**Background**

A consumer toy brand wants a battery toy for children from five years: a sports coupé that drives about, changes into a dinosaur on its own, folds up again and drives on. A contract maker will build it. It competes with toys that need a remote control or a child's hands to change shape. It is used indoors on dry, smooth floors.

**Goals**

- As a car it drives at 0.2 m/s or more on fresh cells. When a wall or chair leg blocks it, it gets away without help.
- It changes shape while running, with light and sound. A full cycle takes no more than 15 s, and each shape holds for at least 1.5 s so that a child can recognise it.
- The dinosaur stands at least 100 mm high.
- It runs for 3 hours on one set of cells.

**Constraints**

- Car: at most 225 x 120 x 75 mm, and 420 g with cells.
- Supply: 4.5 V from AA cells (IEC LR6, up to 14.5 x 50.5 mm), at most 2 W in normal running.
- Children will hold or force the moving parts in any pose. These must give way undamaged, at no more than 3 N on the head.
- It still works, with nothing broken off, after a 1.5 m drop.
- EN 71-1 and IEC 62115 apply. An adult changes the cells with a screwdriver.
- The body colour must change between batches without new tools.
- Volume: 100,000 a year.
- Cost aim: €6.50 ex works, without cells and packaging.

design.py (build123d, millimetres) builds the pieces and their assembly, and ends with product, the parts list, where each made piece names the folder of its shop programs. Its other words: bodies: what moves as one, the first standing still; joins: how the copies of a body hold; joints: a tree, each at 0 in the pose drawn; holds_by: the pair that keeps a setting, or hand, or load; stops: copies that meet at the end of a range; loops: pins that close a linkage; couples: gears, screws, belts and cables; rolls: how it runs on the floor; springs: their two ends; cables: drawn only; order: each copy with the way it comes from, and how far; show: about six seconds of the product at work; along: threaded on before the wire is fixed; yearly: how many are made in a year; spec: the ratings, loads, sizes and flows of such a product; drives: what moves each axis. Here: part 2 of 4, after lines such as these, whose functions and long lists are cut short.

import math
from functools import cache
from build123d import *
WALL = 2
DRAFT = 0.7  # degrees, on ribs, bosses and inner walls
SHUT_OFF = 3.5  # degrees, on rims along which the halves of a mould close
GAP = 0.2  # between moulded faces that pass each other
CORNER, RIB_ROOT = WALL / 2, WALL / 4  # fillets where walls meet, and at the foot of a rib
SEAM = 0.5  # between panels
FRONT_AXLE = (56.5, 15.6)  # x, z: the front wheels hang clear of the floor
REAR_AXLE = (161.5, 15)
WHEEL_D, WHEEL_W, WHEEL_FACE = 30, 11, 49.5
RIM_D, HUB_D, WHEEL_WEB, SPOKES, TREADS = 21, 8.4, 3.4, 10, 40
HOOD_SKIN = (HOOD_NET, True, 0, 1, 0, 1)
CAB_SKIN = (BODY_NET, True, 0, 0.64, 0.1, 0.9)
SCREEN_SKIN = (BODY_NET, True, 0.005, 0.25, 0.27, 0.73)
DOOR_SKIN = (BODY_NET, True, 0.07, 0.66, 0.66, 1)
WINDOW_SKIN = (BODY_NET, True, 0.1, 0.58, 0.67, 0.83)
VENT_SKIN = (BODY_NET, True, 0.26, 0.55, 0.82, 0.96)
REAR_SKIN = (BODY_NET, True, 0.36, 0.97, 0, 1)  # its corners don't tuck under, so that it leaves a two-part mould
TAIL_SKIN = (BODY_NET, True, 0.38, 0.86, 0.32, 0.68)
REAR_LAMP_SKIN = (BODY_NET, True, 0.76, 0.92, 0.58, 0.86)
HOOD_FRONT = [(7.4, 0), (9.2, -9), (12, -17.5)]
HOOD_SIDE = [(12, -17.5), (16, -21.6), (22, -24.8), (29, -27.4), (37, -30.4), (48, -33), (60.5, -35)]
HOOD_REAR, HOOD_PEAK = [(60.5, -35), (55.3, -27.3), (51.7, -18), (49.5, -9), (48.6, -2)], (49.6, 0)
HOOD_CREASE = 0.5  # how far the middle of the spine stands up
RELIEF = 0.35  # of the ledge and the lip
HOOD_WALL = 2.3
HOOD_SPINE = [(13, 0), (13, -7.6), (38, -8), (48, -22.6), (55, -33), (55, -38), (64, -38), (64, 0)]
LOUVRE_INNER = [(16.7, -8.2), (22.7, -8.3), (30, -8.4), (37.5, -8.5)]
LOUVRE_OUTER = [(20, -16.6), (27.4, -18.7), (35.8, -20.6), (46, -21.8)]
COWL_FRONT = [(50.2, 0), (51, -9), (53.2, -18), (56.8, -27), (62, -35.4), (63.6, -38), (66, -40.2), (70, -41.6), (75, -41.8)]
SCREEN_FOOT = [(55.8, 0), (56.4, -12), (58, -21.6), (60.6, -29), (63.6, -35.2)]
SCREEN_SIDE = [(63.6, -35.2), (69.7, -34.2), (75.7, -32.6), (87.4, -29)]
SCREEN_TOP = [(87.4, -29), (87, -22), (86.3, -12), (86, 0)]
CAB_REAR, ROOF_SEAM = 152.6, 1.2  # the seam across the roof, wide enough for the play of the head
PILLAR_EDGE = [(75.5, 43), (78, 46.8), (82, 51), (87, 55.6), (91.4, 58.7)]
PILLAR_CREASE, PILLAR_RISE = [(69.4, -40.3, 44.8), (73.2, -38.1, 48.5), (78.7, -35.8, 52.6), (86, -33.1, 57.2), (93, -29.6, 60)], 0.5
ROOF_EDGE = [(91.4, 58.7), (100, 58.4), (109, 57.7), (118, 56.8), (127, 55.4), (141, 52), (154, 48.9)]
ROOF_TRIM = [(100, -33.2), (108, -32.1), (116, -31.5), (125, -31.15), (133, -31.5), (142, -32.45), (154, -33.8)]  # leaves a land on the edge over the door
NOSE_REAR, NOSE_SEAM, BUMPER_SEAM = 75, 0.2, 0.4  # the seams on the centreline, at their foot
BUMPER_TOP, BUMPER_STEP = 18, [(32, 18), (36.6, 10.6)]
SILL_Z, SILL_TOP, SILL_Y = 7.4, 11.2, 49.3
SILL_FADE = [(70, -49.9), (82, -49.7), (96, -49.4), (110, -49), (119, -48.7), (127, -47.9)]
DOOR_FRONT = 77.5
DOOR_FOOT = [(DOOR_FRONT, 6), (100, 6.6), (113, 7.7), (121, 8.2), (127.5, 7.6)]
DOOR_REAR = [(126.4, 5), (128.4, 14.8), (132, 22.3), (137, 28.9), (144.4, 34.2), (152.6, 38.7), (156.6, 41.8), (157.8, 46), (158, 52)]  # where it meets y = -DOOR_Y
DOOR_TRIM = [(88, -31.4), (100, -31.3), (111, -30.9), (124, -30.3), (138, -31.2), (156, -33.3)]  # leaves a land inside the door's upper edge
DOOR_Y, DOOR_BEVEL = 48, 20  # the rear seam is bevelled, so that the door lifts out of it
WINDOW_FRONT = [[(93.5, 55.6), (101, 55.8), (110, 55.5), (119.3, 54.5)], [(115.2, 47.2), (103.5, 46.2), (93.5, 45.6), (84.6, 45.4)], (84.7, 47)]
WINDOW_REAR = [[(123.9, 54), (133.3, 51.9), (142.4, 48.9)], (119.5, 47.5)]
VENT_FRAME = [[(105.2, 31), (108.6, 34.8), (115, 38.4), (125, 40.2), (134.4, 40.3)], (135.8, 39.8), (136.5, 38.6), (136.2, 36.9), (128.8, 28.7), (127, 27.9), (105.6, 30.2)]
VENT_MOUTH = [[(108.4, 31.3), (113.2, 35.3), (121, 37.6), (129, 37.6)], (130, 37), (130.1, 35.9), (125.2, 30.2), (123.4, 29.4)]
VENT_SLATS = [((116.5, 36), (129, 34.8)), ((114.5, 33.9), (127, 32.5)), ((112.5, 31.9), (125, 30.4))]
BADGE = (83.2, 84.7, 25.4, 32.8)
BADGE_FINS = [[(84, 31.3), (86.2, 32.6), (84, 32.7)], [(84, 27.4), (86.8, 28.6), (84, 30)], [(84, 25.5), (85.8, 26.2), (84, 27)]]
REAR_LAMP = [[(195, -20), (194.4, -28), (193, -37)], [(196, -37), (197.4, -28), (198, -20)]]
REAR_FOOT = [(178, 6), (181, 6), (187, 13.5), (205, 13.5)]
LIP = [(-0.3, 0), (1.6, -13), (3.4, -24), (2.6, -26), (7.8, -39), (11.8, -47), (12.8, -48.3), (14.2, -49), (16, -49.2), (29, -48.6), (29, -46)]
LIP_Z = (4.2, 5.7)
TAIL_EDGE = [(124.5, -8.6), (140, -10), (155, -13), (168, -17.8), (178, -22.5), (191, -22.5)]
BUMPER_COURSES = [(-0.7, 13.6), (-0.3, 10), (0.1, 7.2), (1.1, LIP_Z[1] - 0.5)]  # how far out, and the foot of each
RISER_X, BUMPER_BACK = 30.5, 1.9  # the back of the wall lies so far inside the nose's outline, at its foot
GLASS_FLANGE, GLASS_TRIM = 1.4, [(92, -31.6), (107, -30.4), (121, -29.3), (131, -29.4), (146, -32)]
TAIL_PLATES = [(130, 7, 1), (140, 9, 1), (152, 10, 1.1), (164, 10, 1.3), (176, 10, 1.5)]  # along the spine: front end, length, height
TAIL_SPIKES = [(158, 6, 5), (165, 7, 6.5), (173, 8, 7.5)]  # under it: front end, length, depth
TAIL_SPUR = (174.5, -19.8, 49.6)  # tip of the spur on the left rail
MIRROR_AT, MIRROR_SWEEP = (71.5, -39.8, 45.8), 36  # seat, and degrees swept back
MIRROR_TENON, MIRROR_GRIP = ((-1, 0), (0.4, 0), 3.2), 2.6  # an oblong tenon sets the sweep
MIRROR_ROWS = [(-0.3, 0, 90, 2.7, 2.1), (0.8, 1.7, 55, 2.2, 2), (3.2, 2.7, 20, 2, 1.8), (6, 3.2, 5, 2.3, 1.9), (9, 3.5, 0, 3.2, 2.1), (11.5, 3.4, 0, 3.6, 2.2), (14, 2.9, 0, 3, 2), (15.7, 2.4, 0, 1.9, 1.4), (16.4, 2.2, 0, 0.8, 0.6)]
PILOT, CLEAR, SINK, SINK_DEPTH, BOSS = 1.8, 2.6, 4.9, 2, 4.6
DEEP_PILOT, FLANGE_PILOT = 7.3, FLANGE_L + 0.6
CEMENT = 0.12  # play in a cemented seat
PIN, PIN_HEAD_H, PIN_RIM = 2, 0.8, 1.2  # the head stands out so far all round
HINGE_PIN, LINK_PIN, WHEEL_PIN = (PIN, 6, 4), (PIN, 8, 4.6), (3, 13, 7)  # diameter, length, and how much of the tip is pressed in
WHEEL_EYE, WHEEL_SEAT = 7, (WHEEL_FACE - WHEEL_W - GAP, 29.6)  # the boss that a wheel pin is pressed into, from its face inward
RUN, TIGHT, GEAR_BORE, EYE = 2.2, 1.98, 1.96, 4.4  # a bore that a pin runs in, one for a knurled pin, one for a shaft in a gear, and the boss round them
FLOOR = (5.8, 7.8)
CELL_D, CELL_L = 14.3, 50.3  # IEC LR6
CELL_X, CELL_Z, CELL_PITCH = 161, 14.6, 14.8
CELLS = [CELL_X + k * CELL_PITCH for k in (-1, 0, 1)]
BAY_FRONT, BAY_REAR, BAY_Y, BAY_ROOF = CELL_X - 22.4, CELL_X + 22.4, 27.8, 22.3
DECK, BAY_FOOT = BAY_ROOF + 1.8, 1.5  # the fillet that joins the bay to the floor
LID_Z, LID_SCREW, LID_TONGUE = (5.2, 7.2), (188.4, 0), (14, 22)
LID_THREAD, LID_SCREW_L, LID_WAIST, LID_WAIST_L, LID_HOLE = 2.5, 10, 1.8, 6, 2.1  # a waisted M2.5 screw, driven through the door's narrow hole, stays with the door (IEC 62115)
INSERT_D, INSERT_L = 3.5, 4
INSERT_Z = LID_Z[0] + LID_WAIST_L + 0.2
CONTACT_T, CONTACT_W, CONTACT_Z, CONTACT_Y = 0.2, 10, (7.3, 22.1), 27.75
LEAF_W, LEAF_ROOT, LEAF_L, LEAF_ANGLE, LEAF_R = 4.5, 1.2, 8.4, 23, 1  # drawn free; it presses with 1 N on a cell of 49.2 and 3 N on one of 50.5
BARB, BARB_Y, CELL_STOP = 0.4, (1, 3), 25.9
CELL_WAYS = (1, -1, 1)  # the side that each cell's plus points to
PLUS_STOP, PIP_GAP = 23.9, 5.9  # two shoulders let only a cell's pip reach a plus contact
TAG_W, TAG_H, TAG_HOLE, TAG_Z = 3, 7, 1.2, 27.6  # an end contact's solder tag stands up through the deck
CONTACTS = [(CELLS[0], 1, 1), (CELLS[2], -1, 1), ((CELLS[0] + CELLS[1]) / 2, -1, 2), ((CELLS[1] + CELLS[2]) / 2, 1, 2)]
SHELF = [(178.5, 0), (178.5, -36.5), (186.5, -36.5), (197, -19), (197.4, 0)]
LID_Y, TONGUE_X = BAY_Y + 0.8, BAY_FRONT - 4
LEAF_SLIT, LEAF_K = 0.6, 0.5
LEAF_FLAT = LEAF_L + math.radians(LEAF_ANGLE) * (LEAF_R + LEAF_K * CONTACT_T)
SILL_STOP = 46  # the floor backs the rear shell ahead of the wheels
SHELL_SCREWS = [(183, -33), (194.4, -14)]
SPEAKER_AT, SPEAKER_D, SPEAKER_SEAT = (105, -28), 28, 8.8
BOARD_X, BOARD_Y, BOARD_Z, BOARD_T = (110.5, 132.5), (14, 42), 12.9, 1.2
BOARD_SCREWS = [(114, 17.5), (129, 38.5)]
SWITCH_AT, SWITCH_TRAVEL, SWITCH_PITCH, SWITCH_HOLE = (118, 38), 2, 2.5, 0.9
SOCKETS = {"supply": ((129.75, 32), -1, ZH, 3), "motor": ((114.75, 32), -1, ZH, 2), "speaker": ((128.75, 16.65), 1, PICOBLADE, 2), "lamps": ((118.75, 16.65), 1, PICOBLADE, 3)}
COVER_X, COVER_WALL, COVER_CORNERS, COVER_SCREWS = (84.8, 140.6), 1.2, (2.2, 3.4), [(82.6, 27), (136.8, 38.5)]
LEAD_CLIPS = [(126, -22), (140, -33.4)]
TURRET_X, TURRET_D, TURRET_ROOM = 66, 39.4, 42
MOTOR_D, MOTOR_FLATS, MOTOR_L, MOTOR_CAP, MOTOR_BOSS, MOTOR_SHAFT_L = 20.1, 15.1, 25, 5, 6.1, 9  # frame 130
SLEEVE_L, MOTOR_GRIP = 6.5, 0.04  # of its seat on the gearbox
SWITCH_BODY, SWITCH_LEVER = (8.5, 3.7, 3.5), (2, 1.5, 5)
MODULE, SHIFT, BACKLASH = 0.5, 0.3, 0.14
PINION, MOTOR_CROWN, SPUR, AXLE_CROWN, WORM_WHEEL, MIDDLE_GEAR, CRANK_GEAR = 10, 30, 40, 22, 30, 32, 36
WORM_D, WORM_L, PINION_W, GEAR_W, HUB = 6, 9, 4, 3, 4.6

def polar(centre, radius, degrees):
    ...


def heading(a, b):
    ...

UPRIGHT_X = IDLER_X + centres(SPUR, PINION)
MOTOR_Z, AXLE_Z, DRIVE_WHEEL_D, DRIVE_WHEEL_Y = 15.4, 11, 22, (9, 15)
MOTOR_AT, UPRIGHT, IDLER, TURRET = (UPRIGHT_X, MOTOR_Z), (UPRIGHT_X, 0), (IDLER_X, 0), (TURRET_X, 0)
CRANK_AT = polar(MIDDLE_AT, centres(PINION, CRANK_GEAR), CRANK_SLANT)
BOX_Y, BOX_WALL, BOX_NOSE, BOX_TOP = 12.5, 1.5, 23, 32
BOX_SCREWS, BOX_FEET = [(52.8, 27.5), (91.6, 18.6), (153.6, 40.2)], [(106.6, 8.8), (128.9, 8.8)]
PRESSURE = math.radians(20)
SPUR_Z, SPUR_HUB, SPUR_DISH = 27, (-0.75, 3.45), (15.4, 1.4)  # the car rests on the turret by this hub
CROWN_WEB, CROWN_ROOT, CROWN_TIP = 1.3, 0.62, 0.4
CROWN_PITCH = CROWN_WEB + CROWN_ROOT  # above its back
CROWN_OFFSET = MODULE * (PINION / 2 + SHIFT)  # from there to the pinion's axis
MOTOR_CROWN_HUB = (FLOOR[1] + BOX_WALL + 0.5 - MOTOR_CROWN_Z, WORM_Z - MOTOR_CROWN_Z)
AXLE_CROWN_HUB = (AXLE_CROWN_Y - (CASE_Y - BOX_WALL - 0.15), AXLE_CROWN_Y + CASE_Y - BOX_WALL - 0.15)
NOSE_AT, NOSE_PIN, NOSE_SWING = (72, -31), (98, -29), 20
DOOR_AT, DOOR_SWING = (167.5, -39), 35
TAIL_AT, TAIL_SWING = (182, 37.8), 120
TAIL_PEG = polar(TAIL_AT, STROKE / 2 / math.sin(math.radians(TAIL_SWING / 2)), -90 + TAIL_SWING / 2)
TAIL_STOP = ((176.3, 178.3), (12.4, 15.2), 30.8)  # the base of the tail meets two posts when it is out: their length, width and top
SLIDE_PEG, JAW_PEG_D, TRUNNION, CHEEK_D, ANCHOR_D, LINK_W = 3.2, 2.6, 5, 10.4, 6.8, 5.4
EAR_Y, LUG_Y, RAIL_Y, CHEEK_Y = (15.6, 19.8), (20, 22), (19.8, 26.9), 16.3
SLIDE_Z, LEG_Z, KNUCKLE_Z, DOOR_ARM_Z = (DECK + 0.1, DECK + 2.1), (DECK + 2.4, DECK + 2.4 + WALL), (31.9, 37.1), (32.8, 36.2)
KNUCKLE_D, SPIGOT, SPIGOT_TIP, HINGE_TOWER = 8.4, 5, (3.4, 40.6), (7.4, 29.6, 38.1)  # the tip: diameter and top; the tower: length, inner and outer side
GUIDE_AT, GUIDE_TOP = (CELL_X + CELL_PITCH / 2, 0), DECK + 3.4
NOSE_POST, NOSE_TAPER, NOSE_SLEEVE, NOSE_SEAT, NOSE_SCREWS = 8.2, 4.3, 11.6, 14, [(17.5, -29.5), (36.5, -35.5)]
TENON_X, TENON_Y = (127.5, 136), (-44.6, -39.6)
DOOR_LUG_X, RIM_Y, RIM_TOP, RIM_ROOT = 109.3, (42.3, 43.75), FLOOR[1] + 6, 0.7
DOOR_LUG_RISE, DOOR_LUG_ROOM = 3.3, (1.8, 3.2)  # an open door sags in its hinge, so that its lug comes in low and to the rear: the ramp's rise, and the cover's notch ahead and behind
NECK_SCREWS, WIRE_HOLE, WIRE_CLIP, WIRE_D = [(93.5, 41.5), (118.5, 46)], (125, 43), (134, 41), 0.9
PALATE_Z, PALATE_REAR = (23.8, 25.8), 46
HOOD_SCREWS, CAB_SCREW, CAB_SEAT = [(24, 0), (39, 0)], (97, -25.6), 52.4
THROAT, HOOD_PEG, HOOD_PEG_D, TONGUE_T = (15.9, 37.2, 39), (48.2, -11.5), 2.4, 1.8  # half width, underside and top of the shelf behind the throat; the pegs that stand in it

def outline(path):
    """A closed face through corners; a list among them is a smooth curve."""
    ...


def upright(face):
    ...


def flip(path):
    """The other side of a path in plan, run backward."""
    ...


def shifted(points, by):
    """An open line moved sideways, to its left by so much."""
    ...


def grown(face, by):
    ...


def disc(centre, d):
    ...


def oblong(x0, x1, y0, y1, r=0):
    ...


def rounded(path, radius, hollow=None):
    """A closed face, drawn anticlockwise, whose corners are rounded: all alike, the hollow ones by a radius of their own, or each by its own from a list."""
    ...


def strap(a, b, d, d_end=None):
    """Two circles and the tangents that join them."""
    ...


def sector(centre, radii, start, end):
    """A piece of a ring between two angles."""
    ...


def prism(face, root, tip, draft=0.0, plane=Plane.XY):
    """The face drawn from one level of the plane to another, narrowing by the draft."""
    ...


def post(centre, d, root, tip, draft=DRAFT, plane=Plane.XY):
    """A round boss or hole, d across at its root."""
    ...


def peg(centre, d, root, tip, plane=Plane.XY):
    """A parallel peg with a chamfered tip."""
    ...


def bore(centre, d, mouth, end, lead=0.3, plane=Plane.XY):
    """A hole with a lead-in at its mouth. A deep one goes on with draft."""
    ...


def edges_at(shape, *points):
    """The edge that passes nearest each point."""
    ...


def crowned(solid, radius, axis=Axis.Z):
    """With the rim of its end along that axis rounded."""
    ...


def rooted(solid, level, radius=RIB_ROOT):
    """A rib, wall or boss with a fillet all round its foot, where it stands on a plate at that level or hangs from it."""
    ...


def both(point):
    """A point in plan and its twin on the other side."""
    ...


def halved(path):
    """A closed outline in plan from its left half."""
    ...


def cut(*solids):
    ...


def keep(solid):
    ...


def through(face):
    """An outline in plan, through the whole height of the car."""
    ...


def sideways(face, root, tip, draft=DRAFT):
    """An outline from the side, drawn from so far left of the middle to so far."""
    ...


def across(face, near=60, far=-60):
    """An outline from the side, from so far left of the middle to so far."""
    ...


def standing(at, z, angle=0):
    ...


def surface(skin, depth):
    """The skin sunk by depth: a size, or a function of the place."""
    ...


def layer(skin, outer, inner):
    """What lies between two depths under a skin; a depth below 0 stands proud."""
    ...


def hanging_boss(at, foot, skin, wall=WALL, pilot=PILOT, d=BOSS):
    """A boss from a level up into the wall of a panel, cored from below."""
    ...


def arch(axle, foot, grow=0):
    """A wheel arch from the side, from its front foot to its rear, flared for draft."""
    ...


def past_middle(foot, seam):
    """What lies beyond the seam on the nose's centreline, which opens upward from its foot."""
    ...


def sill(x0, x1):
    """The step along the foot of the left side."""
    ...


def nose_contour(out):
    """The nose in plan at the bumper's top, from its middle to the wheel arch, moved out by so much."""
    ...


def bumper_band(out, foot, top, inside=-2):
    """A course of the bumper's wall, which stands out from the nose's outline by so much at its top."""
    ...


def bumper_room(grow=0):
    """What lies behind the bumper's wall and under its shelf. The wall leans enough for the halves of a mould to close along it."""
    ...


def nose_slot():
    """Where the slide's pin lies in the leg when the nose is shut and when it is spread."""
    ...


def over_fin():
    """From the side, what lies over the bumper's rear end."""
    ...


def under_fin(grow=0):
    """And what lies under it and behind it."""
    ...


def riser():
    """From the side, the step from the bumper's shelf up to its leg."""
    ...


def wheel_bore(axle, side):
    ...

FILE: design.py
@cache
def make_left_bumper():
    """The grey bumper half, and behind it the leg that carries the front wheel and swings on the chassis."""
    shelf, (shut, spread) = BUMPER_TOP - WALL, nose_slot()
    with BuildPart() as bumper:
        # Grille: each course stands a little proud of the one above
        plate = outline([nose_contour(-1.5)[:23], (34.5, -42.6), (RISER_X, -42), (RISER_X, -27), (20, -24.5), (10.5, -17), (6.5, 2)])
        add([bumper_band(-0.7, LIP_Z[0], BUMPER_TOP, inside=-4), prism(plate, shelf, BUMPER_TOP)])
        cut(bumper_room())
        for (out, _), (_, top) in zip(BUMPER_COURSES[1:], BUMPER_COURSES):
            course = bumper_band(out, LIP_Z[0] + 0.4, top, inside=-1.5)
            add(course if top < 8 else course & through(oblong(-5, 60, -60, -16.7)))
        proud = bumper_band(0.3, LIP_Z[0] + 0.6, BUMPER_TOP - 0.1, inside=-1.3)
        add(proud & prism(outline([(-17.8, 4), (-15.6, 4), (-15.8, 19), (-17.6, 19)]), -5, 12, plane=Plane.YZ))  # inner post
        add(proud & across(outline([(17.2, 4), (19.6, 4), (19.4, 19), (17.4, 19)])))  # corner post
        add(proud & across(outline([(28.8, 4), (45, 4), (45, 19), (29.2, 19)])))  # end panel
        add(proud & prism(outline([(-14, 4), (4, 4), (4, 14.4), (-7, 14.4), (-13.8, 8.4)]), -5, 12, plane=Plane.YZ))  # centre shield
        add(bumper_band(1.4, LIP_Z[0] + 0.2, BUMPER_STEP[1][1] + 1, inside=-1.1) & across(outline([(28.4, 3), (45, 3), (45, 12), (36.4, 12), (29.4, 6.6)])))  # side fin
        add(prism(outline([(LIP[0][0], 2), *LIP, *nose_contour(-1.6)[16:2:-2], (2.6, 2)]), LIP_Z[0], LIP_Z[1], 12))
        cut(across(over_fin()), across(under_fin()))
        # Leg
        add(across(riser()) & prism(oblong(20, 40, -40.2, -27.8), shelf, LEG_Z[1], DRAFT))
        with BuildSketch(Plane.XY.offset(LEG_Z[0])) as leg:
            add(outline([(RISER_X + WALL, -40), (40, -40), (42, -37.6), (NOSE_AT[0], -37.6), (NOSE_AT[0], -28), (RISER_X + WALL, -28)]))
            add(strap(NOSE_AT, spread, NOSE_SLEEVE + 0.4, 8.2))
            add(strap(spread, shut, 8.2))
            add(strap(polar(spread, 0.4, heading(shut, spread)), polar(shut, 0.4, heading(spread, shut)), SLIDE_PEG + GAP), mode=Mode.SUBTRACT)
        extrude(amount=WALL)
        under_leg = through(leg.sketch_local.face()) + through(oblong(RISER_X - 0.4, RISER_X + WALL, -40, -28))
        for x, y in ((40, -36.8), (RISER_X - 0.4, -30.4)):  # inner wing
            add(rooted(prism(oblong(x, NOSE_AT[0] - 2, y, y + 2), LEG_Z[0], shelf, DRAFT), LEG_Z[0], CORNER - 0.1) & under_leg)
        add(across(strap(FRONT_AXLE, (FRONT_AXLE[0], LEG_Z[0] + 2), WHEEL_EYE, WHEEL_EYE + 0.3) & oblong(0, 90, 0, LEG_Z[0] + 0.5), *WHEEL_SEAT)
            & prism(oblong(40, 70, -WHEEL_SEAT[0], -WHEEL_SEAT[1]), LEG_Z[0] + 0.5, 10, DRAFT))
        cut(prism(oblong(FRONT_AXLE[0] - 2, FRONT_AXLE[0] + 2, -35.6, -31, CORNER), LEG_Z[1], FRONT_AXLE[1] + WHEEL_EYE / 2, 1))
        add(rooted(post(NOSE_AT, NOSE_SLEEVE, LEG_Z[0] + 0.5, NOSE_SEAT), LEG_Z[0]) & under_leg)
        cut(post(NOSE_AT, NOSE_POST + 0.25, NOSE_SEAT, LEG_Z[1], NOSE_TAPER), wheel_bore(FRONT_AXLE, 1))
        cut(*[post(at, CLEAR, 10, 30, 0) for at in NOSE_SCREWS], past_middle(LIP_Z[0], BUMPER_SEAM))
    return bumper.part


def make_right_bumper():
    return mirror(make_left_bumper(), Plane.XZ)


def both_sides(path):
    """A closed outline in plan from its left half, whose first and last curves cross the middle."""
    first, *middle, last = path
    return outline([flip(first)[:-1] + first, *middle, last + flip(last)[1:], *flip(middle)])


def spine_rise(p):
    """Of the left half, which climbs to the crease on the centreline."""
    return 0.6 - math.tanh((p.X - 11) / 17) * (1.7 + HOOD_CREASE * (1 + math.tanh(p.Y / 6)))


def make_hood():
    with BuildPart() as hood:
        add(layer(HOOD_SKIN, 0.3, 0.3 + HOOD_WALL))
        spine, edge = layer(HOOD_SKIN, spine_rise, 1.4) & through(outline(HOOD_SPINE)), [HOOD_FRONT, HOOD_SIDE, HOOD_REAR]
        add([spine, spine.mirror(Plane.XZ)])
        keep(through(outline([*edge, HOOD_PEAK, *flip(edge)])))
        for k in range(3):  # each louvre sinks toward its rear edge
            corners = [LOUVRE_INNER[k], LOUVRE_OUTER[k], LOUVRE_OUTER[k + 1], LOUVRE_INNER[k + 1]]
            under = [min(p.Z for p, _ in surface(HOOD_SKIN, 0.3).find_intersection_points(Axis((*c, 0), (0, 0, 1)))) - deep for c, deep in zip(corners, (0.4, 0.4, 1.25, 1.25))]
            floor = Face.make_surface_from_curves(*(Edge.make_line((*corners[a], under[a]), (*corners[b], under[b])) for a, b in ((0, 1), (3, 2))))
            recess = Solid.extrude(floor, (0, 0, 8))
            cut(recess, recess.mirror(Plane.XZ))
        for at in HOOD_SCREWS:
            hanging_boss(at, PALATE_Z[1], HOOD_SKIN, 0.3 + HOOD_WALL)
        for at in both(HOOD_PEG):  # these square the hood, and hold the cab's tongues down
            add([post(at, HOOD_PEG_D + 1.2, THROAT[2] + TONGUE_T + 3, THROAT[2] + TONGUE_T), peg(at, HOOD_PEG_D, THROAT[2] + TONGUE_T, THROAT[1])])
    return hood.part


def screen_outline():
    return both_sides([SCREEN_FOOT, SCREEN_SIDE, SCREEN_TOP])


def door_opening(grow=0):
    """From the side, what lies under the cab's pillar and roof edge."""
    pillar, roof = shifted(PILLAR_EDGE, grow), shifted(ROOF_EDGE, grow)
    corner = (roof[0][0] - grow / 2, roof[0][1])
    return outline([(pillar[0][0] - 2, 39), [*pillar[:-1], corner], [corner, *roof[1:]], (170, roof[-1][1]), (170, 20), (pillar[0][0] - 2, 20)])


def cab_plan():
    return outline([flip(COWL_FRONT)[:-1] + COWL_FRONT, (CAB_REAR, -44), (CAB_REAR, 44)])


def cab_tongue(side, front):
    x, y = HOOD_PEG[0], side * HOOD_PEG[1]
    return outline([(x + front, y + side * 3.2), (x + front + 1.2, y - side * 3.2), (x + 6.7, y - side * 3.2), (x + 6, y + side * 3.2)])


def pillar_crease(p):
    left = Vector(p.X, -abs(p.Y), p.Z)
    runs = [(Vector(a), Vector(b) - Vector(a)) for a, b in zip(PILLAR_CREASE, PILLAR_CREASE[1:])]
    off = min((start + run * min(max((left - start).dot(run) / run.dot(run), 0), 1) - left).length for start, run in runs)
    return -PILLAR_RISE * math.exp(-(off / 2) ** 2)


def mirror_place(side):
    return standing((MIRROR_AT[0], -side * MIRROR_AT[1]), MIRROR_AT[2], side * (90 - MIRROR_SWEEP))


def mirror_tenon(more=0):
    start, end, wide = MIRROR_TENON
    return strap(start, end, wide + 2 * more)


def make_cab():
    with BuildPart() as cab:
        add(layer(CAB_SKIN, pillar_crease, WALL))
        keep(through(cab_plan()))
        cut(across(door_opening(), 60, 22), across(door_opening(), -22, -60), through(screen_outline()))
        trim = through(outline([ROOF_TRIM, (ROOF_TRIM[-1][0], -45), (ROOF_TRIM[0][0], -45)]))
        cut(trim, trim.mirror(Plane.XZ))
        for side in (1, -1):
            seat = mirror_place(side)
            add([seat * prism(mirror_tenon(1.15), 0, -MIRROR_GRIP), (seat * prism(mirror_tenon(1.6), 4, -MIRROR_GRIP, DRAFT) & through(cab_plan())) - layer(CAB_SKIN, -9, WALL / 2)])
            cut(seat * prism(mirror_tenon(CEMENT / 2), 0, -MIRROR_GRIP), seat * prism(mirror_tenon(0.65), 5, 0, DRAFT), seat * prism(mirror_tenon(1.7), -MIRROR_GRIP, -8, -SHUT_OFF))
            hanging_boss((CAB_SCREW[0], side * CAB_SCREW[1]), CAB_SEAT, CAB_SKIN)
            # A tongue under the hood carries the cab's front
            add([prism(cab_tongue(side, -3.6), THROAT[2] + TONGUE_T, THROAT[2], DRAFT), prism(cab_tongue(side, 2.4), THROAT[2] + 3.9, THROAT[2] + TONGUE_T, DRAFT)])
            cut(bore((HOOD_PEG[0], side * HOOD_PEG[1]), HOOD_PEG_D + GAP, THROAT[2] + TONGUE_T, THROAT[2], 0.15))
    return cab.part


def make_windscreen():
    """Smoked, so that the head's lamps flash through it. Its flange is cemented under the cab."""
    opening = screen_outline()
    with BuildPart() as screen:
        add(layer(SCREEN_SKIN, WALL + 0.03, WALL + GLASS_FLANGE) & through(grown(opening, 1.5)))
        add(layer(SCREEN_SKIN, 0.15, WALL + 0.6) & through(grown(opening, -0.1)))
        cut(layer(SCREEN_SKIN, WALL - 0.2, WALL + 2) & through(grown(opening, -1.7)))
    return screen.part


def make_mirror():
    """Stands on its tenon at the origin and reaches along x."""
    with BuildPart() as housing:
        for along, middle, lean, high, deep in MIRROR_ROWS:
            way = polar((0, 0), 1, lean)
            with BuildSketch(Plane((along, 0, middle), (0, 1, 0), (way[0], 0, way[1]))):
                Ellipse(deep, high)
        loft()
        add(prism(mirror_tenon(), 0, -MIRROR_GRIP))
    return housing.part


def rear_seam(grow=0):
    """All that lies ahead of the left door's rear seam."""
    seam, slope = shifted(DOOR_REAR, -grow), math.tan(math.radians(DOOR_BEVEL))
    face = Plane.XZ * outline([(seam[0][0] - 1, -12), seam, (seam[-1][0], 75), (40, 75), (40, -12)])
    return Solid.extrude(face.translate((12 * slope, -DOOR_Y - 12, 0)), (-58 * slope, 58, 0))


def door_outline():
    pillar, roof = shifted(PILLAR_EDGE, -1), shifted(ROOF_EDGE, -0.9)
    corner = (roof[0][0] + 0.6, roof[0][1])
    return outline([(DOOR_FRONT, 43.6), [(78.9, 46), *pillar[2:-1], corner], [corner, *roof[1:]], (165, roof[-1][1]), (165, DOOR_FOOT[-1][1]), DOOR_FOOT[::-1]])


def window_outlines():
    return outline(WINDOW_FRONT), outline(WINDOW_REAR)


def tenon(play=0):
    return oblong(TENON_X[0] - play, TENON_X[1] + play, DOOR_ARM_Z[0] - play, DOOR_ARM_Z[1] + play)


@cache
def make_left_door():
    frame, mouth = outline(VENT_FRAME), outline(VENT_MOUTH)
    with BuildPart() as door:
        add(layer(DOOR_SKIN, 0, WALL))
        add(sill(DOOR_FRONT - 1, 128) & through(outline([SILL_FADE, (SILL_FADE[-1][0], -45), (SILL_FADE[0][0], -45)])))
        keep(across(door_outline(), 60, 20))
        keep(rear_seam(-SEAM / 2))
        cut(through(outline([DOOR_TRIM, (DOOR_TRIM[-1][0], -20), (DOOR_TRIM[0][0], -20)])))
        cut(*[across(window, 60, 20) for window in window_outlines()])
        # Side vent: a frame and three slats in a shallow dish
        cut(layer(VENT_SKIN, -2, 0.7) & across(grown(frame, 1.1), 60, 20))
        add(layer(VENT_SKIN, -0.9, 1.1) & across(frame - mouth, 60, 20))
        for a, b in VENT_SLATS:
            add(layer(VENT_SKIN, -0.4, 1.3) & across(strap(a, b, 0.8, 1.1), 60, 20))
        add(layer(DOOR_SKIN, -0.7, 0.9) & across(oblong(*BADGE, 0.4), 60, 20))
        add([layer(DOOR_SKIN, -RELIEF, 0.7) & across(outline(fin), 60, 20) for fin in BADGE_FINS])
        # Socket for the door lever
        add(prism(grown(tenon(), 1.5), 47.5, -TENON_Y[1], DRAFT, Plane.XZ) - layer(VENT_SKIN, -4, 1.45))
        cut(prism(tenon(CEMENT / 2), -TENON_Y[0], -TENON_Y[1] - 0.1, -0.55, Plane.XZ))
        # Lug that rides up on the chassis' rim and carries the shut door
        ramp = outline([(-46.6, RIM_TOP + 0.03), (-RIM_Y[0], RIM_TOP + 0.08), (-38.4, RIM_TOP + DOOR_LUG_RISE), (-38.4, RIM_TOP + DOOR_LUG_RISE + 1), (-46.6, RIM_TOP + DOOR_LUG_RISE + 1.2)])
        add(prism(ramp, 100, 120, plane=Plane.YZ) & sideways(oblong(DOOR_LUG_X - 0.75, DOOR_LUG_X + 0.75, 10, 20), 47, 38))
    return door.part


def make_right_door():
    return mirror(make_left_door(), Plane.XZ)


def glazing_outline():
    (top, foot, front), (tip, _) = WINDOW_FRONT, WINDOW_REAR
    upper = shifted([*top, *tip], 0.5)
    return outline([(foot[-1][0] - 1.2, foot[-1][1] - 1), (front[0] - 1.1, front[1] + 0.1), (upper[0][0] - 0.4, upper[0][1]), upper[1:], (tip[-1][0] + 1.5, tip[-1][1] - 1), (foot[0][0], foot[0][1] - 1.2), (foot[2][0], foot[2][1] - 1)])


def glazing_trim():
    """Blunts the flange's upper edge"""
    return through(outline([GLASS_TRIM, (GLASS_TRIM[-1][0], -20), (GLASS_TRIM[0][0], -20)]))


@cache
def make_left_glazing():
    """Both smoked panes of a door on one flange, cemented in from behind."""
    with BuildPart() as glazing:
        add(layer(WINDOW_SKIN, WALL + 0.03, WALL + GLASS_FLANGE) & across(glazing_outline(), 60, 20))
        for window in window_outlines():
            add(layer(WINDOW_SKIN, 0.2, WALL + 0.6) & sideways(grown(window, -0.04), 28, 43))
        cut(glazing_trim())
    return glazing.part


def make_right_glazing():
    return mirror(make_left_glazing(), Plane.XZ)


def tail_plan():
    return outline([TAIL_EDGE[:-1], TAIL_EDGE[-1], *flip([TAIL_EDGE[:-1], TAIL_EDGE[-1]])])


def tail_opening():
    edge = shifted(TAIL_EDGE[:-1], -0.7)
    half = [edge, (TAIL_EDGE[-1][0] + 2.5, edge[-1][1])]
    return outline([*half, *flip(half)])


def under_rear(grow=0):
    """From the side, what lies under the rear shell's lower edge."""
    return outline([(100, SILL_Z + grow), *arch(REAR_AXLE, (SILL_Z, REAR_FOOT[0][1]), grow), *[(x - grow, z + grow) for x, z in REAR_FOOT[1:]], (215, REAR_FOOT[-1][1] + grow), (215, -25), (100, -25)])


def quarter_wall(p):
    """The wall thickens where the quarter panel is narrow, between door and wheel arch"""
    return WALL + 1.7 * math.exp(-((p.X - 150) / 13) ** 2 - ((p.Z - 34) / 13) ** 2)


def make_rear_shell():
    with BuildPart() as shell:
        add(layer(REAR_SKIN, 0, quarter_wall))
        lens = layer(REAR_LAMP_SKIN, -0.7, 0.7) & through(outline(REAR_LAMP))
        add([lens, lens.mirror(Plane.XZ)])
        cut(across(under_rear()), rear_seam(SEAM / 2), rear_seam(SEAM / 2).mirror(Plane.XZ))
        cut(prism(oblong(100, CAB_REAR + ROOF_SEAM, -36, 36), 40, 70), through(tail_opening()))
        for side in (1, -1):
            for x, y in SHELL_SCREWS:
                hanging_boss((x, side * y), DECK, REAR_SKIN)
            hanging_boss((DOOR_AT[0], side * DOOR_AT[1]), KNUCKLE_Z[1] + GAP, REAR_SKIN, pilot=SPIGOT_TIP[0] + 0.1, d=SPIGOT_TIP[0] + 2.8)
    return shell.part


def rail_rise(p):
    return -2.1 - 0.7 * math.exp(-((p.X - 128) / 14) ** 2)


def make_tail():
    plan, top = tail_plan(), lambda x: max(p.Z for p, _ in surface(TAIL_SKIN, -1.7).find_intersection_points(Axis((x, 0, 0), (0, 0, 1))))
    (x0, z0), (x1, z1) = TAIL_AT, TAIL_PEG
    lug = outline([(x0 - 3.2, 44.6), (x0 - 2.6, z0 - 1.6), (x1 - 0.8, z1 - 2.3), (x1 + 2.1, z1 - 1.2), (x1 + 2.3, 40.4), (x0, 43.6)])
    with BuildPart() as tail:
        add(layer(TAIL_SKIN, -1.7, -0.4) & through(grown(plan, -0.3)))
        for side in (1, -1):  # edge rails
            edge = [(x, side * y) for x, y in TAIL_EDGE[:-1]]
            add(layer(TAIL_SKIN, rail_rise, -0.8) & through(outline([[(edge[0][0] - 0.8, edge[0][1]), *edge[1:]], shifted(edge, side * 1.8)[::-1]])))
        add(post(TAIL_SPUR[:2], 2, TAIL_SPUR[2] - 3.4, TAIL_SPUR[2], 7))
        for x, length, high in TAIL_PLATES:
            add(across(outline([(x, top(x) - 0.6), (x + length, top(x + length) - 0.6), (x + length - 1, top(x + length - 1) + high), (x + length - 2.2, top(x + length - 2.2) + high)]), 0.7, -0.7))
        for x, length, deep in TAIL_SPIKES:  # these look up when the tail is out
            spike = outline([(x, top(x) - 0.8), (x + 1, top(x + 1) - deep), (x + 2.6, top(x + 2.6) - deep), (x + length, top(x + length) - 0.8)])
            add(across(spike) & prism(oblong(x - 2, x + length + 2, -0.7, 0.7), top(x), top(x) - 12, DRAFT))
        # Hinge lugs with the pegs that the slide drives
        for side in (1, -1):
            cut(through(oblong(x0 + 1.5, 195, *sorted((side * (EAR_Y[0] - 0.3), side * (LUG_Y[0] - 0.05))))))
            add(across(lug) & prism(oblong(170, 200, *sorted(-side * y for y in LUG_Y)), 45, 31, 0.55))
            add(post(TAIL_PEG, SLIDE_PEG, side * (LUG_Y[1] - 0.4), side * (LUG_Y[1] + 3.4), DRAFT, Plane.XZ))
            cut(post(TAIL_AT, RUN, side * EAR_Y[0], side * 30, 0, Plane.XZ))
    return tail.part


def make_road_wheel():
    """Turns about z; its face lies on z = 0 and looks up."""
    r, rim, hub, web, hole = WHEEL_D / 2, RIM_D / 2, HUB_D / 2, -WHEEL_WEB, (WHEEL_PIN[0] + GAP) / 2
    with BuildPart() as wheel:
        with BuildSketch(Plane.XZ):
            add(outline([(hole, web - WALL), (hub - 1.1, web - WALL), (hub - 1, -0.1), (hub - 0.1, -0.1), (hub, web), (rim - 0.1, web), (rim, 0), (rim + 1.4, 0), (rim + 1.5, -0.4),
                         [(rim + 1.9, -0.3), (r - 1.4, -0.6), (r - 0.3, -1.8)], (r, -WHEEL_W / 2), (r - 0.2, 0.8 - WHEEL_W), (r - 0.9, -WHEEL_W), (r - 2, -WHEEL_W), (r - 2.3, web - WALL + 2.4),
                         (rim + 1.5, web - WALL + 2.4), (rim + 1.3, web - WALL), (hub + 0.2, web - WALL), (hub, web - WALL - 1.6), (3.2, web - WALL - 1.8), (3.1, -WHEEL_W), (hole, -WHEEL_W)]))
        revolve(axis=Axis.Z)
        with BuildSketch(Plane.XY.offset(web)), PolarLocations((hub + rim) / 2, SPOKES):
            Rectangle(rim - hub + 0.8, 1.1)
        extrude(amount=-web - 0.5, taper=2)
        with BuildSketch(Plane.XY.offset(-2.4)), PolarLocations(r - 1, TREADS, 180 / TREADS):  # knobs on the shoulder
            Rectangle(1.4, 1.2)
        extrude(amount=1.9, taper=4)
        groove = outline([(r - 0.7, -0.4), (r + 1, -0.7), (r + 1, 0.7), (r - 0.7, 0.4)])
        outer, inner = prism(groove, 0, 0.6 - WHEEL_W / 2, 1.5), prism(groove, -WHEEL_W, -0.6 - WHEEL_W / 2, 1.5)
        add([tread.rotate(Axis.Z, 360 * (k + shift) / TREADS) for k in range(TREADS) for tread, shift in ((outer, 0), (inner, 0.5))], mode=Mode.SUBTRACT)
    return wheel.part


# ---------------------------------------------------------------- chassis and battery bay


def pillar(at, foot, near, far, eye=EYE):
    """An upright with a round head about a pin along y."""
    profile = strap(at, (at[0], foot - 3), eye, eye + 0.6) & oblong(0, 300, foot, 90)
    return across(profile, near + 1, far - 1) & prism(oblong(at[0] - 9, at[0] + 9, -near, -far), foot, at[1] + eye / 2 + 1, 0.6)


def wire_clip(at, foot, plane=Plane.XY):
    """Two jaws that grip a pair of leads, which run along x."""
    (x, y), jaw = at, WIRE_D / 2 + 0.05
    return [prism(oblong(x - 1.5, x + 1.5, *sorted((y + way * jaw, y + way * (jaw + 1.2)))), foot, foot + 2.6, plane=plane) for way in (1, -1)]


def hinge_tower():
    """Carries the left door's spigot out over the rear wheel."""
    (x, y), (long, inner, outer), table = DOOR_AT, HINGE_TOWER, KNUCKLE_Z[0] - 0.1
    with BuildPart() as tower:
        add(prism(oblong(x - long / 2, x + long / 2, -outer, -inner), FLOOR[0], table, 0.55))
        add(prism(oblong(x - long / 2 + 0.3, x + long / 2 - 0.3, -inner - 1, 0.6 - inner), FLOOR[1], DECK))
        cut(sideways(oblong(x - long / 2 + 1.8, x + long / 2 - 1.8, FLOOR[1] + 0.4, table - 2, CORNER), outer + 0.1, inner + 1.8))
        cut(crowned(sideways(oblong(x - long / 2 + 2, x + long / 2 - 2, FLOOR[1] + 0.6, BAY_ROOF - 1, CORNER), inner + 2, inner + 0.2), RIB_ROOT, Axis.Y))
        add(prism(strap((x, y + 4), DOOR_AT, long - 0.8), table - 2, table) & sideways(oblong(0, 200, table - 1.7, 40), inner, 50))
        add([post(DOOR_AT, SPIGOT, table, KNUCKLE_Z[1] + 0.1, 0.55), post(DOOR_AT, SPIGOT_TIP[0], KNUCKLE_Z[1], SPIGOT_TIP[1], 0.55)])
        chamfer(tower.edges().sort_by(Axis.Z)[-1], 0.3)
    return tower.part


def under_shelf(grow=0):
    """From the side, what lies under the shelf and behind the floor."""
    x, top = SHELF[0][0] - grow, BAY_ROOF + 0.9
    return outline([(x - BAY_ROOF * math.tan(math.radians(SHUT_OFF)), 0), (x, BAY_ROOF), (x, top), (220, top), (220, 0)])

def make_chassis():
    ring, (nose_x, nose_y) = TURRET_ROOM / 2 + 4, NOSE_AT
    edge = [[polar((TURRET_X, 0), ring, 180 + 20 * k) for k in range(5)], (nose_x - 5.8, nose_y - 2.4), (nose_x - 2.4, nose_y - 5.8), (nose_x + 5, nose_y - 5.8), (87, -43.8), (130, -43.8), (132, -SILL_STOP), (143, -SILL_STOP), (145, -36.6), (177, -36.6)]
    plan = outline([flip(edge[0])[:-1] + edge[0], *edge[1:], *flip(edge[1:])])
    on_floor = lambda solid, radius=RIB_ROOT: rooted(solid, FLOOR[1], radius) & through(plan)
    with BuildPart() as chassis:
        add(prism(plan, *FLOOR))
        for side in (1, -1):  # stiffening rims
            add(on_floor(prism(oblong(88, 141.8, *sorted(side * y for y in RIM_Y)), FLOOR[1], RIM_TOP, DRAFT), RIM_ROOT))
            add(on_floor(prism(strap((nose_x + 2, side * (2 - nose_y)), (88.6, side * 42.6), 1.9), FLOOR[1], RIM_TOP - 0.2, DRAFT), RIM_ROOT + 0.1))
            add(on_floor(prism(oblong(112, 124, *sorted((side * (BOX_Y + 0.2), side * (BOX_Y + 1.5)))), FLOOR[1], FLOOR[1] + 3.4, DRAFT)))
        # Battery bay, with the shelf that the rear shell is screwed to
        bay = prism(oblong(BAY_FRONT - WALL, BAY_REAR + 1.4, -BAY_Y - WALL, BAY_Y + WALL), LID_Z[1] + 0.1, DECK, DRAFT)
        bay = bay.fillet(CORNER + WALL, edges_at(bay, (BAY_FRONT - WALL, 0, DECK)))
        bay = bay.fillet(CORNER - 0.1, edges_at(bay, *[(BAY_FRONT - WALL, y, CELL_Z) for y in (-BAY_Y - WALL, BAY_Y + WALL)]))
        add([bay, on_floor(bay, BAY_FOOT)])
        back = prism(oblong(CELLS[2], BAY_REAR + WALL, -BAY_Y - WALL - 0.3, BAY_Y + WALL + 0.3), BAY_ROOF, LID_Z[1] + 0.1, DRAFT)
        add([back & across(under_shelf()), rooted(back, BAY_ROOF, CORNER) & through(oblong(BAY_REAR, 200, -BAY_Y - WALL, BAY_Y + WALL))])
        add(prism(halved(SHELF), BAY_ROOF, DECK))
        add(rooted(post(LID_SCREW, INSERT_D + 4.6, BAY_ROOF, LID_Z[1]), BAY_ROOF))
        for side in (1, -1):
            near, far = sorted(side * y for y in LID_TONGUE)
            add(prism(oblong(TONGUE_X - 2.2, BAY_FRONT - 2.4, near - 1.4, far + 1.4), FLOOR[0], LID_Z[0] - 1.5))  # bridge under the door's tongue
            cut(prism(oblong(TONGUE_X - 0.6, BAY_FRONT - 2.4, near - GAP, far + GAP), LID_Z[0] - 0.1, FLOOR[1] + BAY_FOOT), prism(oblong(BAY_FRONT - 2.4, BAY_FRONT, near - GAP, far + GAP), 3, LID_Z[1] + 0.1))
            add([prism(oblong(*span, *sorted((side * (RAIL_Y[1] + 0.15), side * (RAIL_Y[1] + 1.7)))), DECK, SLIDE_Z[1], 1) for span in ((BAY_FRONT + 1.3, CELLS[0] - 3), (CELLS[0] + 3.6, CELLS[2] - 3.6))])  # guides of the slide
            add(pillar(REAR_AXLE, FLOOR[1], *sorted((side * (WHEEL_SEAT[0] + 0.1), side * (WHEEL_SEAT[1] - 0.5)), reverse=True), WHEEL_EYE))
            add(prism(oblong(REAR_AXLE[0] - 4.6, DOOR_AT[0] + 4.6, *sorted((side * 36, side * (WHEEL_SEAT[0] + 0.1)))), *FLOOR))
            add(hinge_tower() if side < 0 else hinge_tower().mirror(Plane.XZ))
            add(pillar(TAIL_AT, DECK, *((EAR_Y[1] + 0.1, EAR_Y[0] - 0.1) if side > 0 else (0.1 - EAR_Y[0], -0.1 - EAR_Y[1]))))
            (front, rear), (inner, outer), top = TAIL_STOP
            add([prism(oblong(front, x, *sorted((side * inner, side * y))), DECK, z, 0.55) for x, y, z in ((rear, outer, top), (TAIL_AT[0] - 1.6, EAR_Y[0] + 1.4, DECK + 4.2))])
            cut(bore(TAIL_AT, TIGHT, side * EAR_Y[1], side * (EAR_Y[0] - 0.5), plane=Plane.XZ))
        for side in (1, -1):
            cut(wheel_bore(REAR_AXLE, side), prism(oblong(REAR_AXLE[0] - 2, REAR_AXLE[0] + 2, *sorted((side * 31.4, side * 36.4))), FLOOR[0], REAR_AXLE[1] - WHEEL_EYE / 2, 1))
        cut(prism(oblong(BAY_FRONT - 1, 200, -LID_Y - GAP, LID_Y + GAP), 4.5, LID_Z[1] + 0.1) - post(LID_SCREW, INSERT_D + 4.3, LID_Z[1], 9, 0))
        room = prism(oblong(BAY_FRONT, BAY_REAR, -CELL_STOP, CELL_STOP), LID_Z[1], BAY_ROOF, 0.6)
        cut(room.fillet(CORNER, room.edges().filter_by_position(Axis.Z, CELL_Z, DECK)))
        for y in (-14, 14):  # saddles for the cells
            add(prism(oblong(BAY_FRONT - 0.5, BAY_REAR + 0.5, y - 0.7, y + 0.7), BAY_ROOF + 0.1, CELL_Z + 3, DRAFT).cut(*[post((x, CELL_Z), CELL_D + 0.3, -30, 30, 0, Plane.XZ) for x in CELLS]))
        for x, side, cells in CONTACTS:  # a T-slot for each contact
            half = (CONTACT_W + (cells - 1) * CELL_PITCH) / 2 + 0.2
            slot = [(x - half + 1.4, 24), (x - half + 1.4, 26.6), (x - half, 26.6), (x - half, BAY_Y + 0.1), (x + half, BAY_Y + 0.1), (x + half, 26.6), (x + half - 1.4, 26.6), (x + half - 1.4, 24)]
            cut(prism(outline([(a, side * b) for a, b in slot]), LID_Z[1], BAY_ROOF - 0.05, 0.55))
            if cells == 1:
                cut(prism(oblong(x - TAG_W / 2 - 0.3, x + TAG_W / 2 + 0.3, *sorted((side * 26.75, side * (BAY_Y + 0.05)))), BAY_ROOF - 0.1, DECK))  # for the tag
        for x, way in zip(CELLS, CELL_WAYS):  # shoulders at the plus end, and both poles marked in the roof
            for hand in (1, -1):
                shoulder = prism(oblong(*sorted((x + hand * PIP_GAP / 2, x + hand * (PIP_GAP / 2 + 2.4))), *sorted((way * PLUS_STOP, way * 26.5))), BAY_ROOF, LID_Z[1] + 2, 0.55)
                add(shoulder & prism(outline([(way * 28, LID_Z[1] + 1), (way * 20, LID_Z[1] + 9), (way * 20, DECK), (way * 28, DECK)]), 100, 200, plane=Plane.YZ))
            with BuildSketch(Plane.XY.offset(BAY_ROOF)):
                with Locations((x, -19.4), (x, 19.4)):
                    Rectangle(5, 1.2)
                with Locations((x, way * 19.4)):
                    Rectangle(1.2, 5)
            extrude(amount=-0.3)
        cut(post(LID_SCREW, INSERT_D + 0.8, LID_Z[1], INSERT_Z, 3), post(LID_SCREW, INSERT_D - 0.05, INSERT_Z, INSERT_Z + INSERT_L + 0.6, 0), post(LID_SCREW, 4.6, DECK, INSERT_Z + INSERT_L + 2.2))
        cut(*[post(at, CLEAR, BAY_ROOF, DECK, 0) for screw in SHELL_SCREWS for at in both(screw)])
        add([post(GUIDE_AT, BOSS, DECK, GUIDE_TOP), post(GUIDE_AT, 4, BAY_ROOF + 0.1, BAY_ROOF - 2.4)])
        cut(bore(GUIDE_AT, PILOT, GUIDE_TOP, GUIDE_TOP - FLANGE_PILOT))
        add(rooted(prism(sector(TURRET, (TURRET_ROOM / 2 + 0.8, TURRET_ROOM / 2 + 2.8), 50, 310), FLOOR[1], FLOOR[1] + 2.8), FLOOR[1]))
        # Posts of the nose halves
        for at in both(NOSE_AT):
            add([on_floor(post(at, NOSE_POST + 2.4, FLOOR[1], NOSE_SEAT - 0.05), CORNER), post(at, NOSE_POST, NOSE_SEAT - 0.1, LEG_Z[1] + GAP, NOSE_TAPER)])
            cut(post(at, 6.2, FLOOR[0], NOSE_SEAT - 2.4), post(at, 3.8, NOSE_SEAT - 2.4, LEG_Z[1] - 7.6, 2), bore(at, PILOT, LEG_Z[1] + GAP, LEG_Z[1] + GAP - FLANGE_PILOT))
        cut(post((TURRET_X, 0), TURRET_ROOM, 5, 9, 0), *[post(at, CLEAR, 5, 9, 0) for at in [*both(BOX_FEET[0]), *both(BOX_FEET[1]), *COVER_SCREWS]])
        add([jaw for at in LEAD_CLIPS for jaw in wire_clip(at, FLOOR[1])])
        # Speaker seat and slots, motor stop, board posts, switch slot
        add(on_floor(post(SPEAKER_AT, SPEAKER_D + 2.8, FLOOR[1], FLOOR[1] + 3, 0)))
        cut(post(SPEAKER_AT, SPEAKER_D + 0.2, SPEAKER_SEAT, FLOOR[1] + 3, 0), post(SPEAKER_AT, SPEAKER_D - 4, FLOOR[1], SPEAKER_SEAT, 0))
        for k in range(-2, 3):
            reach = math.sqrt(10.2 ** 2 - (4 * k) ** 2)
            cut(prism(strap((SPEAKER_AT[0] - reach, SPEAKER_AT[1] + 4 * k), (SPEAKER_AT[0] + reach, SPEAKER_AT[1] + 4 * k), 2), 5, 9))
        add(prism(oblong(UPRIGHT_X - 4.5, UPRIGHT_X + 4.5, BOX_Y + MOTOR_L + 0.1, BOX_Y + MOTOR_L + 1.9), FLOOR[1], MOTOR_Z - 3.4, DRAFT))
        for way in (1, -1):
            add(on_floor(prism(oblong(*sorted((UPRIGHT_X + way * (MOTOR_D / 2 + 0.05), UPRIGHT_X + way * (MOTOR_D / 2 + 1.85))), BOX_Y + 9, BOX_Y + 19), FLOOR[1], MOTOR_Z + 2, DRAFT)))
        for at in BOARD_SCREWS:
            add([on_floor(post(at, BOSS, FLOOR[1], BOARD_Z)), post(at, BOSS, FLOOR[0], BOARD_Z - DEEP_PILOT - 1, 10)])
            cut(bore(at, PILOT, BOARD_Z, BOARD_Z - DEEP_PILOT))
        x, y = SWITCH_AT
        cut(prism(oblong(x - 2.5, x + 2.5, y - 1.25, y + 1.25), 5, 9))
        for way in (1, -1):  # these take the thumb's push off the switch's pins
            add(prism(oblong(*sorted(x + way * (SWITCH_BODY[0] / 2 + clear) for clear in (0.15, 1.75)), y - 2, y + 2), FLOOR[1], BOARD_Z - 1.2, DRAFT))
    return chassis.part


def cover_body(depth=0):
    """The cover's rounded outside, sunk by depth and open toward the gearbox."""
    (front, rear), outer, inside = COVER_X, RIM_Y[1] - depth, COVER_WALL / 2
    plan = rounded([(front + depth, 0), (rear - depth, 0), (rear - depth, outer), (front + depth, outer)], [0, 0, *(r - depth for r in COVER_CORNERS)])
    body = prism(plan, FLOOR[1], DECK - min(depth, COVER_WALL - 0.1), 0.55)
    return body.fillet(inside + COVER_WALL - depth, body.edges().group_by(Axis.Z)[-1].filter_by_position(Axis.Y, 1, 50))


def cover_reach():
    """Where the cover may stand, beside the gearbox and the bay. The ends of its walls lean enough for the halves of a mould to close there."""
    x, lean = BAY_FRONT - WALL - 0.1, (DECK - FLOOR[1]) * math.tan(math.radians(SHUT_OFF))
    inner, behind = BOX_Y + 0.45 - lean, BAY_Y + 3
    return prism(outline([(70, inner), (x, inner), (x, behind), (155, behind), (155, 60), (70, 60)]), FLOOR[1], DECK, SHUT_OFF)


def make_cover():
    """Shuts motor, board and leads in. It stands on the floor and the chassis' rim, and its top lies level with the deck, under the slide."""
    front, rear = COVER_X
    with BuildPart() as cover:
        add(cover_body())
        cut(cover_body(COVER_WALL))
        keep(cover_reach())
        outside, inside = COVER_SCREWS
        add([prism(strap(outside, (front - 1.2, outside[1]), BOSS + 0.2), FLOOR[1], FLOOR[1] + DEEP_PILOT + 1.2, DRAFT), prism(strap(inside, (rear - 1.7, inside[1]), BOSS + 0.6, 2.6), DECK, FLOOR[1], DRAFT) & cover_body(COVER_WALL / 2)])
        cut(*[bore(at, PILOT, FLOOR[1], FLOOR[0] + DEEP_PILOT + 1.3) for at in COVER_SCREWS], post(inside, 2.8, DECK, FLOOR[0] + DEEP_PILOT + 2.8))
        cut(*cover_notches())
    return cover.part


def cover_notches():
    """What the cover leaves to the chassis' rims, the door's lug, a lead, the motor's seat and the crank's boss."""
    (front, rear), low = COVER_X, FLOOR[1] - 1
    rims = outline([(front - 1, 36), (front + 2.6, 38.2), (front + 4.4, RIM_Y[0] - 0.8), (rear + 1, RIM_Y[0] - 0.8), (rear + 1, 50), (front - 1, 50)])
    under = [(rims, RIM_TOP), (oblong(DOOR_LUG_X - DOOR_LUG_ROOM[0], DOOR_LUG_X + DOOR_LUG_ROOM[1], 40, 50), RIM_TOP + 5), (oblong(rear - 3, rear + 1, BAY_Y + 1, BAY_Y + 5.6), FLOOR[1] + 9)]
    beside = [oblong(UPRIGHT_X - 11.6, UPRIGHT_X + 11.6, 0, BOX_Y + SLEEVE_L + 0.3), oblong(CRANK_AT[0] - 3.9, CRANK_AT[0] + 7, 0, BOX_Y + 3.4)]
    return [prism(face, low, top, SHUT_OFF) for face, top in under] + [prism(face, DECK - 2, DECK + 1) for face in beside]


def make_battery_door():
    with BuildPart() as door:
        with BuildSketch(Plane.XY.offset(LID_Z[0])):
            add(oblong(BAY_FRONT - 0.8, BAY_REAR + WALL, -LID_Y, LID_Y, 0.8))
            add(strap((BAY_REAR - 4, 0), LID_SCREW, 16, 8))
            for side in (1, -1):
                add(oblong(TONGUE_X, BAY_FRONT + 1, *sorted(side * y for y in LID_TONGUE), 0.8))
            add(disc(LID_SCREW, LID_HOLE), mode=Mode.SUBTRACT)
        extrude(amount=LID_Z[1] - LID_Z[0])
        with BuildSketch(Plane.XY.offset(LID_Z[0])), Locations((CELLS[2], 0)), GridLocations(2.4, 1, 4, 1):  # thumb grip
            SlotOverall(16, 1.1, rotation=90)
        extrude(amount=-0.5)
    return door.part


def contact_edge(half, foot, top):
    """A contact's side, with the barb that bites into the end of its slot."""
    return [(half, foot), (half, BARB_Y[0]), (half + BARB, BARB_Y[0]), (half + BARB, BARB_Y[0] + 0.3), (half, BARB_Y[1]), (half, top)]


def contact(cells):
    """A flat plate in x and y, its foot on y = 0, with a lanced leaf bent up for each cell. An end contact has a solder tag."""
    half, high = (CONTACT_W + (cells - 1) * CELL_PITCH) / 2, CONTACT_Z[1] - CONTACT_Z[0]
    centre = (LEAF_ROOT, CONTACT_T + LEAF_R)
    bend = lambda r, share: polar(centre, r, -90 + share * LEAF_ANGLE)
    leaf = outline([(LEAF_ROOT - 0.5, 0), [bend(LEAF_R + CONTACT_T, k / 2) for k in range(3)], polar(bend(LEAF_R + CONTACT_T, 1), LEAF_L, LEAF_ANGLE), polar(bend(LEAF_R, 1), LEAF_L, LEAF_ANGLE),
                    [bend(LEAF_R, k / 2) for k in (2, 1, 0)], (LEAF_ROOT - 0.5, CONTACT_T)])
    with BuildPart() as plate:
        edge = contact_edge(half, 0, high)
        add(prism(outline(edge + [(-x, y) for x, y in edge[::-1]]), 0, CONTACT_T))
        if cells == 1:
            add(prism(oblong(-TAG_W / 2, TAG_W / 2, high, high + TAG_H) - disc((0, TAG_Z - CONTACT_Z[0]), TAG_HOLE), 0, CONTACT_T))
        for x in leaf_places(cells):
            cut(prism(oblong(x - LEAF_W / 2 - LEAF_SLIT, x + LEAF_W / 2 + LEAF_SLIT, LEAF_ROOT, LEAF_ROOT + LEAF_FLAT + LEAF_SLIT), -1, 1))
            add(prism(leaf, x - LEAF_W / 2, x + LEAF_W / 2, plane=Plane.YZ))
    return plate.part


def leaf_places(cells):
    return [CELL_PITCH * (k - (cells - 1) / 2) for k in range(cells)]


def make_end_contact():
    return contact(1)


def make_bridge_contact():
    return contact(2)


def socket_pins(name):
    (x, y), way, (pitch, *_), ways = SOCKETS[name]
    return [(x + way * k * pitch, y) for k in range(ways)]


def make_board():
    with BuildPart() as board:
        with BuildSketch():
            add(oblong(*BOARD_X, *BOARD_Y, 1))
            for at in BOARD_SCREWS:
                add(disc(at, CLEAR), mode=Mode.SUBTRACT)
            with Locations(SWITCH_AT), GridLocations(SWITCH_PITCH, 1, 3, 1):
                Circle(SWITCH_HOLE / 2, mode=Mode.SUBTRACT)
            for name, (_, _, (_, hole, _, _), _) in SOCKETS.items():
                with Locations(*socket_pins(name)):
                    Circle(hole / 2, mode=Mode.SUBTRACT)
        extrude(amount=BOARD_T)
    return board.part


# ---------------------------------------------------------------- gears


def half_tooth(count, shift, radius, thin=0.0):
    """Half the angle that an involute tooth takes up at a radius, in radians."""
    pitch, involute = MODULE * count / 2, lambda a: math.tan(a) - a
    at = math.acos(min(pitch * math.cos(PRESSURE) / radius, 1))
    return (MODULE * (math.pi / 2 + 2 * shift * math.tan(PRESSURE)) - thin) / (2 * pitch) + involute(PRESSURE) - involute(at)


def teeth(count):
    """A pinion's or wheel's outline, with a tooth on +x. Pinions are shifted out, wheels in, and the wheels have the backlash."""
    shift, thin, addendum = (SHIFT, 0, 0.85) if count == PINION else (-SHIFT, BACKLASH, 1)
    pitch = MODULE * count / 2
    root, tip = pitch - MODULE * (1.25 - shift), pitch + MODULE * (addendum + shift)
    start, edges = max(root, pitch * math.cos(PRESSURE)), []
    for k in range(count):
        at = lambda r, way, k=k: polar((0, 0), r, 360 * k / count + way * math.degrees(half_tooth(count, shift, r, thin)))
        for way in (-1, 1):
            edges.append(Edge.make_three_point_arc(at(start, way), at((start + tip) / 2, way), at(tip, way)))
            if start > root + 0.05:
                edges.append(Edge.make_line(at(root, way), at(start, way)))
        foot = root if start > root + 0.05 else start
        edges += [Edge.make_line(at(tip, -1), at(tip, 1)), Edge.make_line(at(foot, 1), at(foot, -1, k + 1))]
    return upright(Face(Wire(edges)))


def meshing(angle, driver, driven, way):
    """The angle at which a gear meshes with one that stands at angle, seen from which it lies toward way."""
    return way + 180 + 180 / driven - driver / driven * (angle - way)


def pressed_bore(low, high):
    return bore((0, 0), GEAR_BORE, low, (low + high) / 2), bore((0, 0), GEAR_BORE, high, (low + high) / 2)


def running_bore(low, middle, high):
    return post((0, 0), PIN + 0.12, middle, low - 0.01, -0.55), post((0, 0), PIN + 0.12, middle, high + 0.01, -0.55)


def make_pinion():
    with BuildPart() as pinion:
        with BuildSketch():
            add(teeth(PINION))
        extrude(amount=PINION_W)
        cut(*[bore((0, 0), GEAR_BORE, end, PINION_W / 2, 0.15) for end in (0, PINION_W)])
    return pinion.part


def make_spur_gear():
    with BuildPart() as gear:
        with BuildSketch():
            add(teeth(SPUR))
        extrude(amount=GEAR_W)
        with BuildSketch(Plane.XY.offset(GEAR_W)):  # web
            Circle(SPUR_DISH[0] / 2)
        extrude(amount=-SPUR_DISH[1], mode=Mode.SUBTRACT)
        add([post((0, 0), HUB, 0.5, SPUR_HUB[0]), post((0, 0), HUB, 0.5, SPUR_HUB[1])])
        cut(*pressed_bore(*SPUR_HUB))
    return gear.part


def crown(count, hub):
    """Teeth stand up from the web. Across the face each is the rack that the pinion rolls on at that radius."""
    pitch, rings = MODULE * count / 2, []
    for radius in (pitch - 0.1, pitch + 1.3):
        rolling = radius * PINION / count
        slope = math.tan(math.acos(MODULE * PINION / 2 * math.cos(PRESSURE) / rolling))
        half = math.pi * radius / count - rolling * half_tooth(PINION, SHIFT, rolling) - BACKLASH / 2
        level = CROWN_PITCH + CROWN_OFFSET - rolling
        top = min(CROWN_PITCH + CROWN_TIP, level + (half - 0.13) / slope)
        width = lambda z: min(half - (z - level) * slope, math.pi * radius / count - 0.12)
        rings.append(Wire.make_polygon([(radius, way * width(z), z) for z, way in ((CROWN_WEB - 0.1, -1), (top, -1), (top, 1), (CROWN_WEB - 0.1, 1))]))
    tooth = Solid.make_loft(rings, ruled=True)
    with BuildPart() as gear:
        add(post((0, 0), 2 * radius + 0.3, 0, CROWN_WEB, 0))
        add([tooth.rotate(Axis.Z, 360 * k / count) for k in range(count)])
        add([post((0, 0), HUB, 0.5, hub[0]), post((0, 0), HUB, 0.5, hub[1])])
        cut(*pressed_bore(*hub))
    return gear.part


def make_motor_crown():
    return crown(MOTOR_CROWN, MOTOR_CROWN_HUB)


def make_axle_crown():
    return crown(AXLE_CROWN, AXLE_CROWN_HUB)
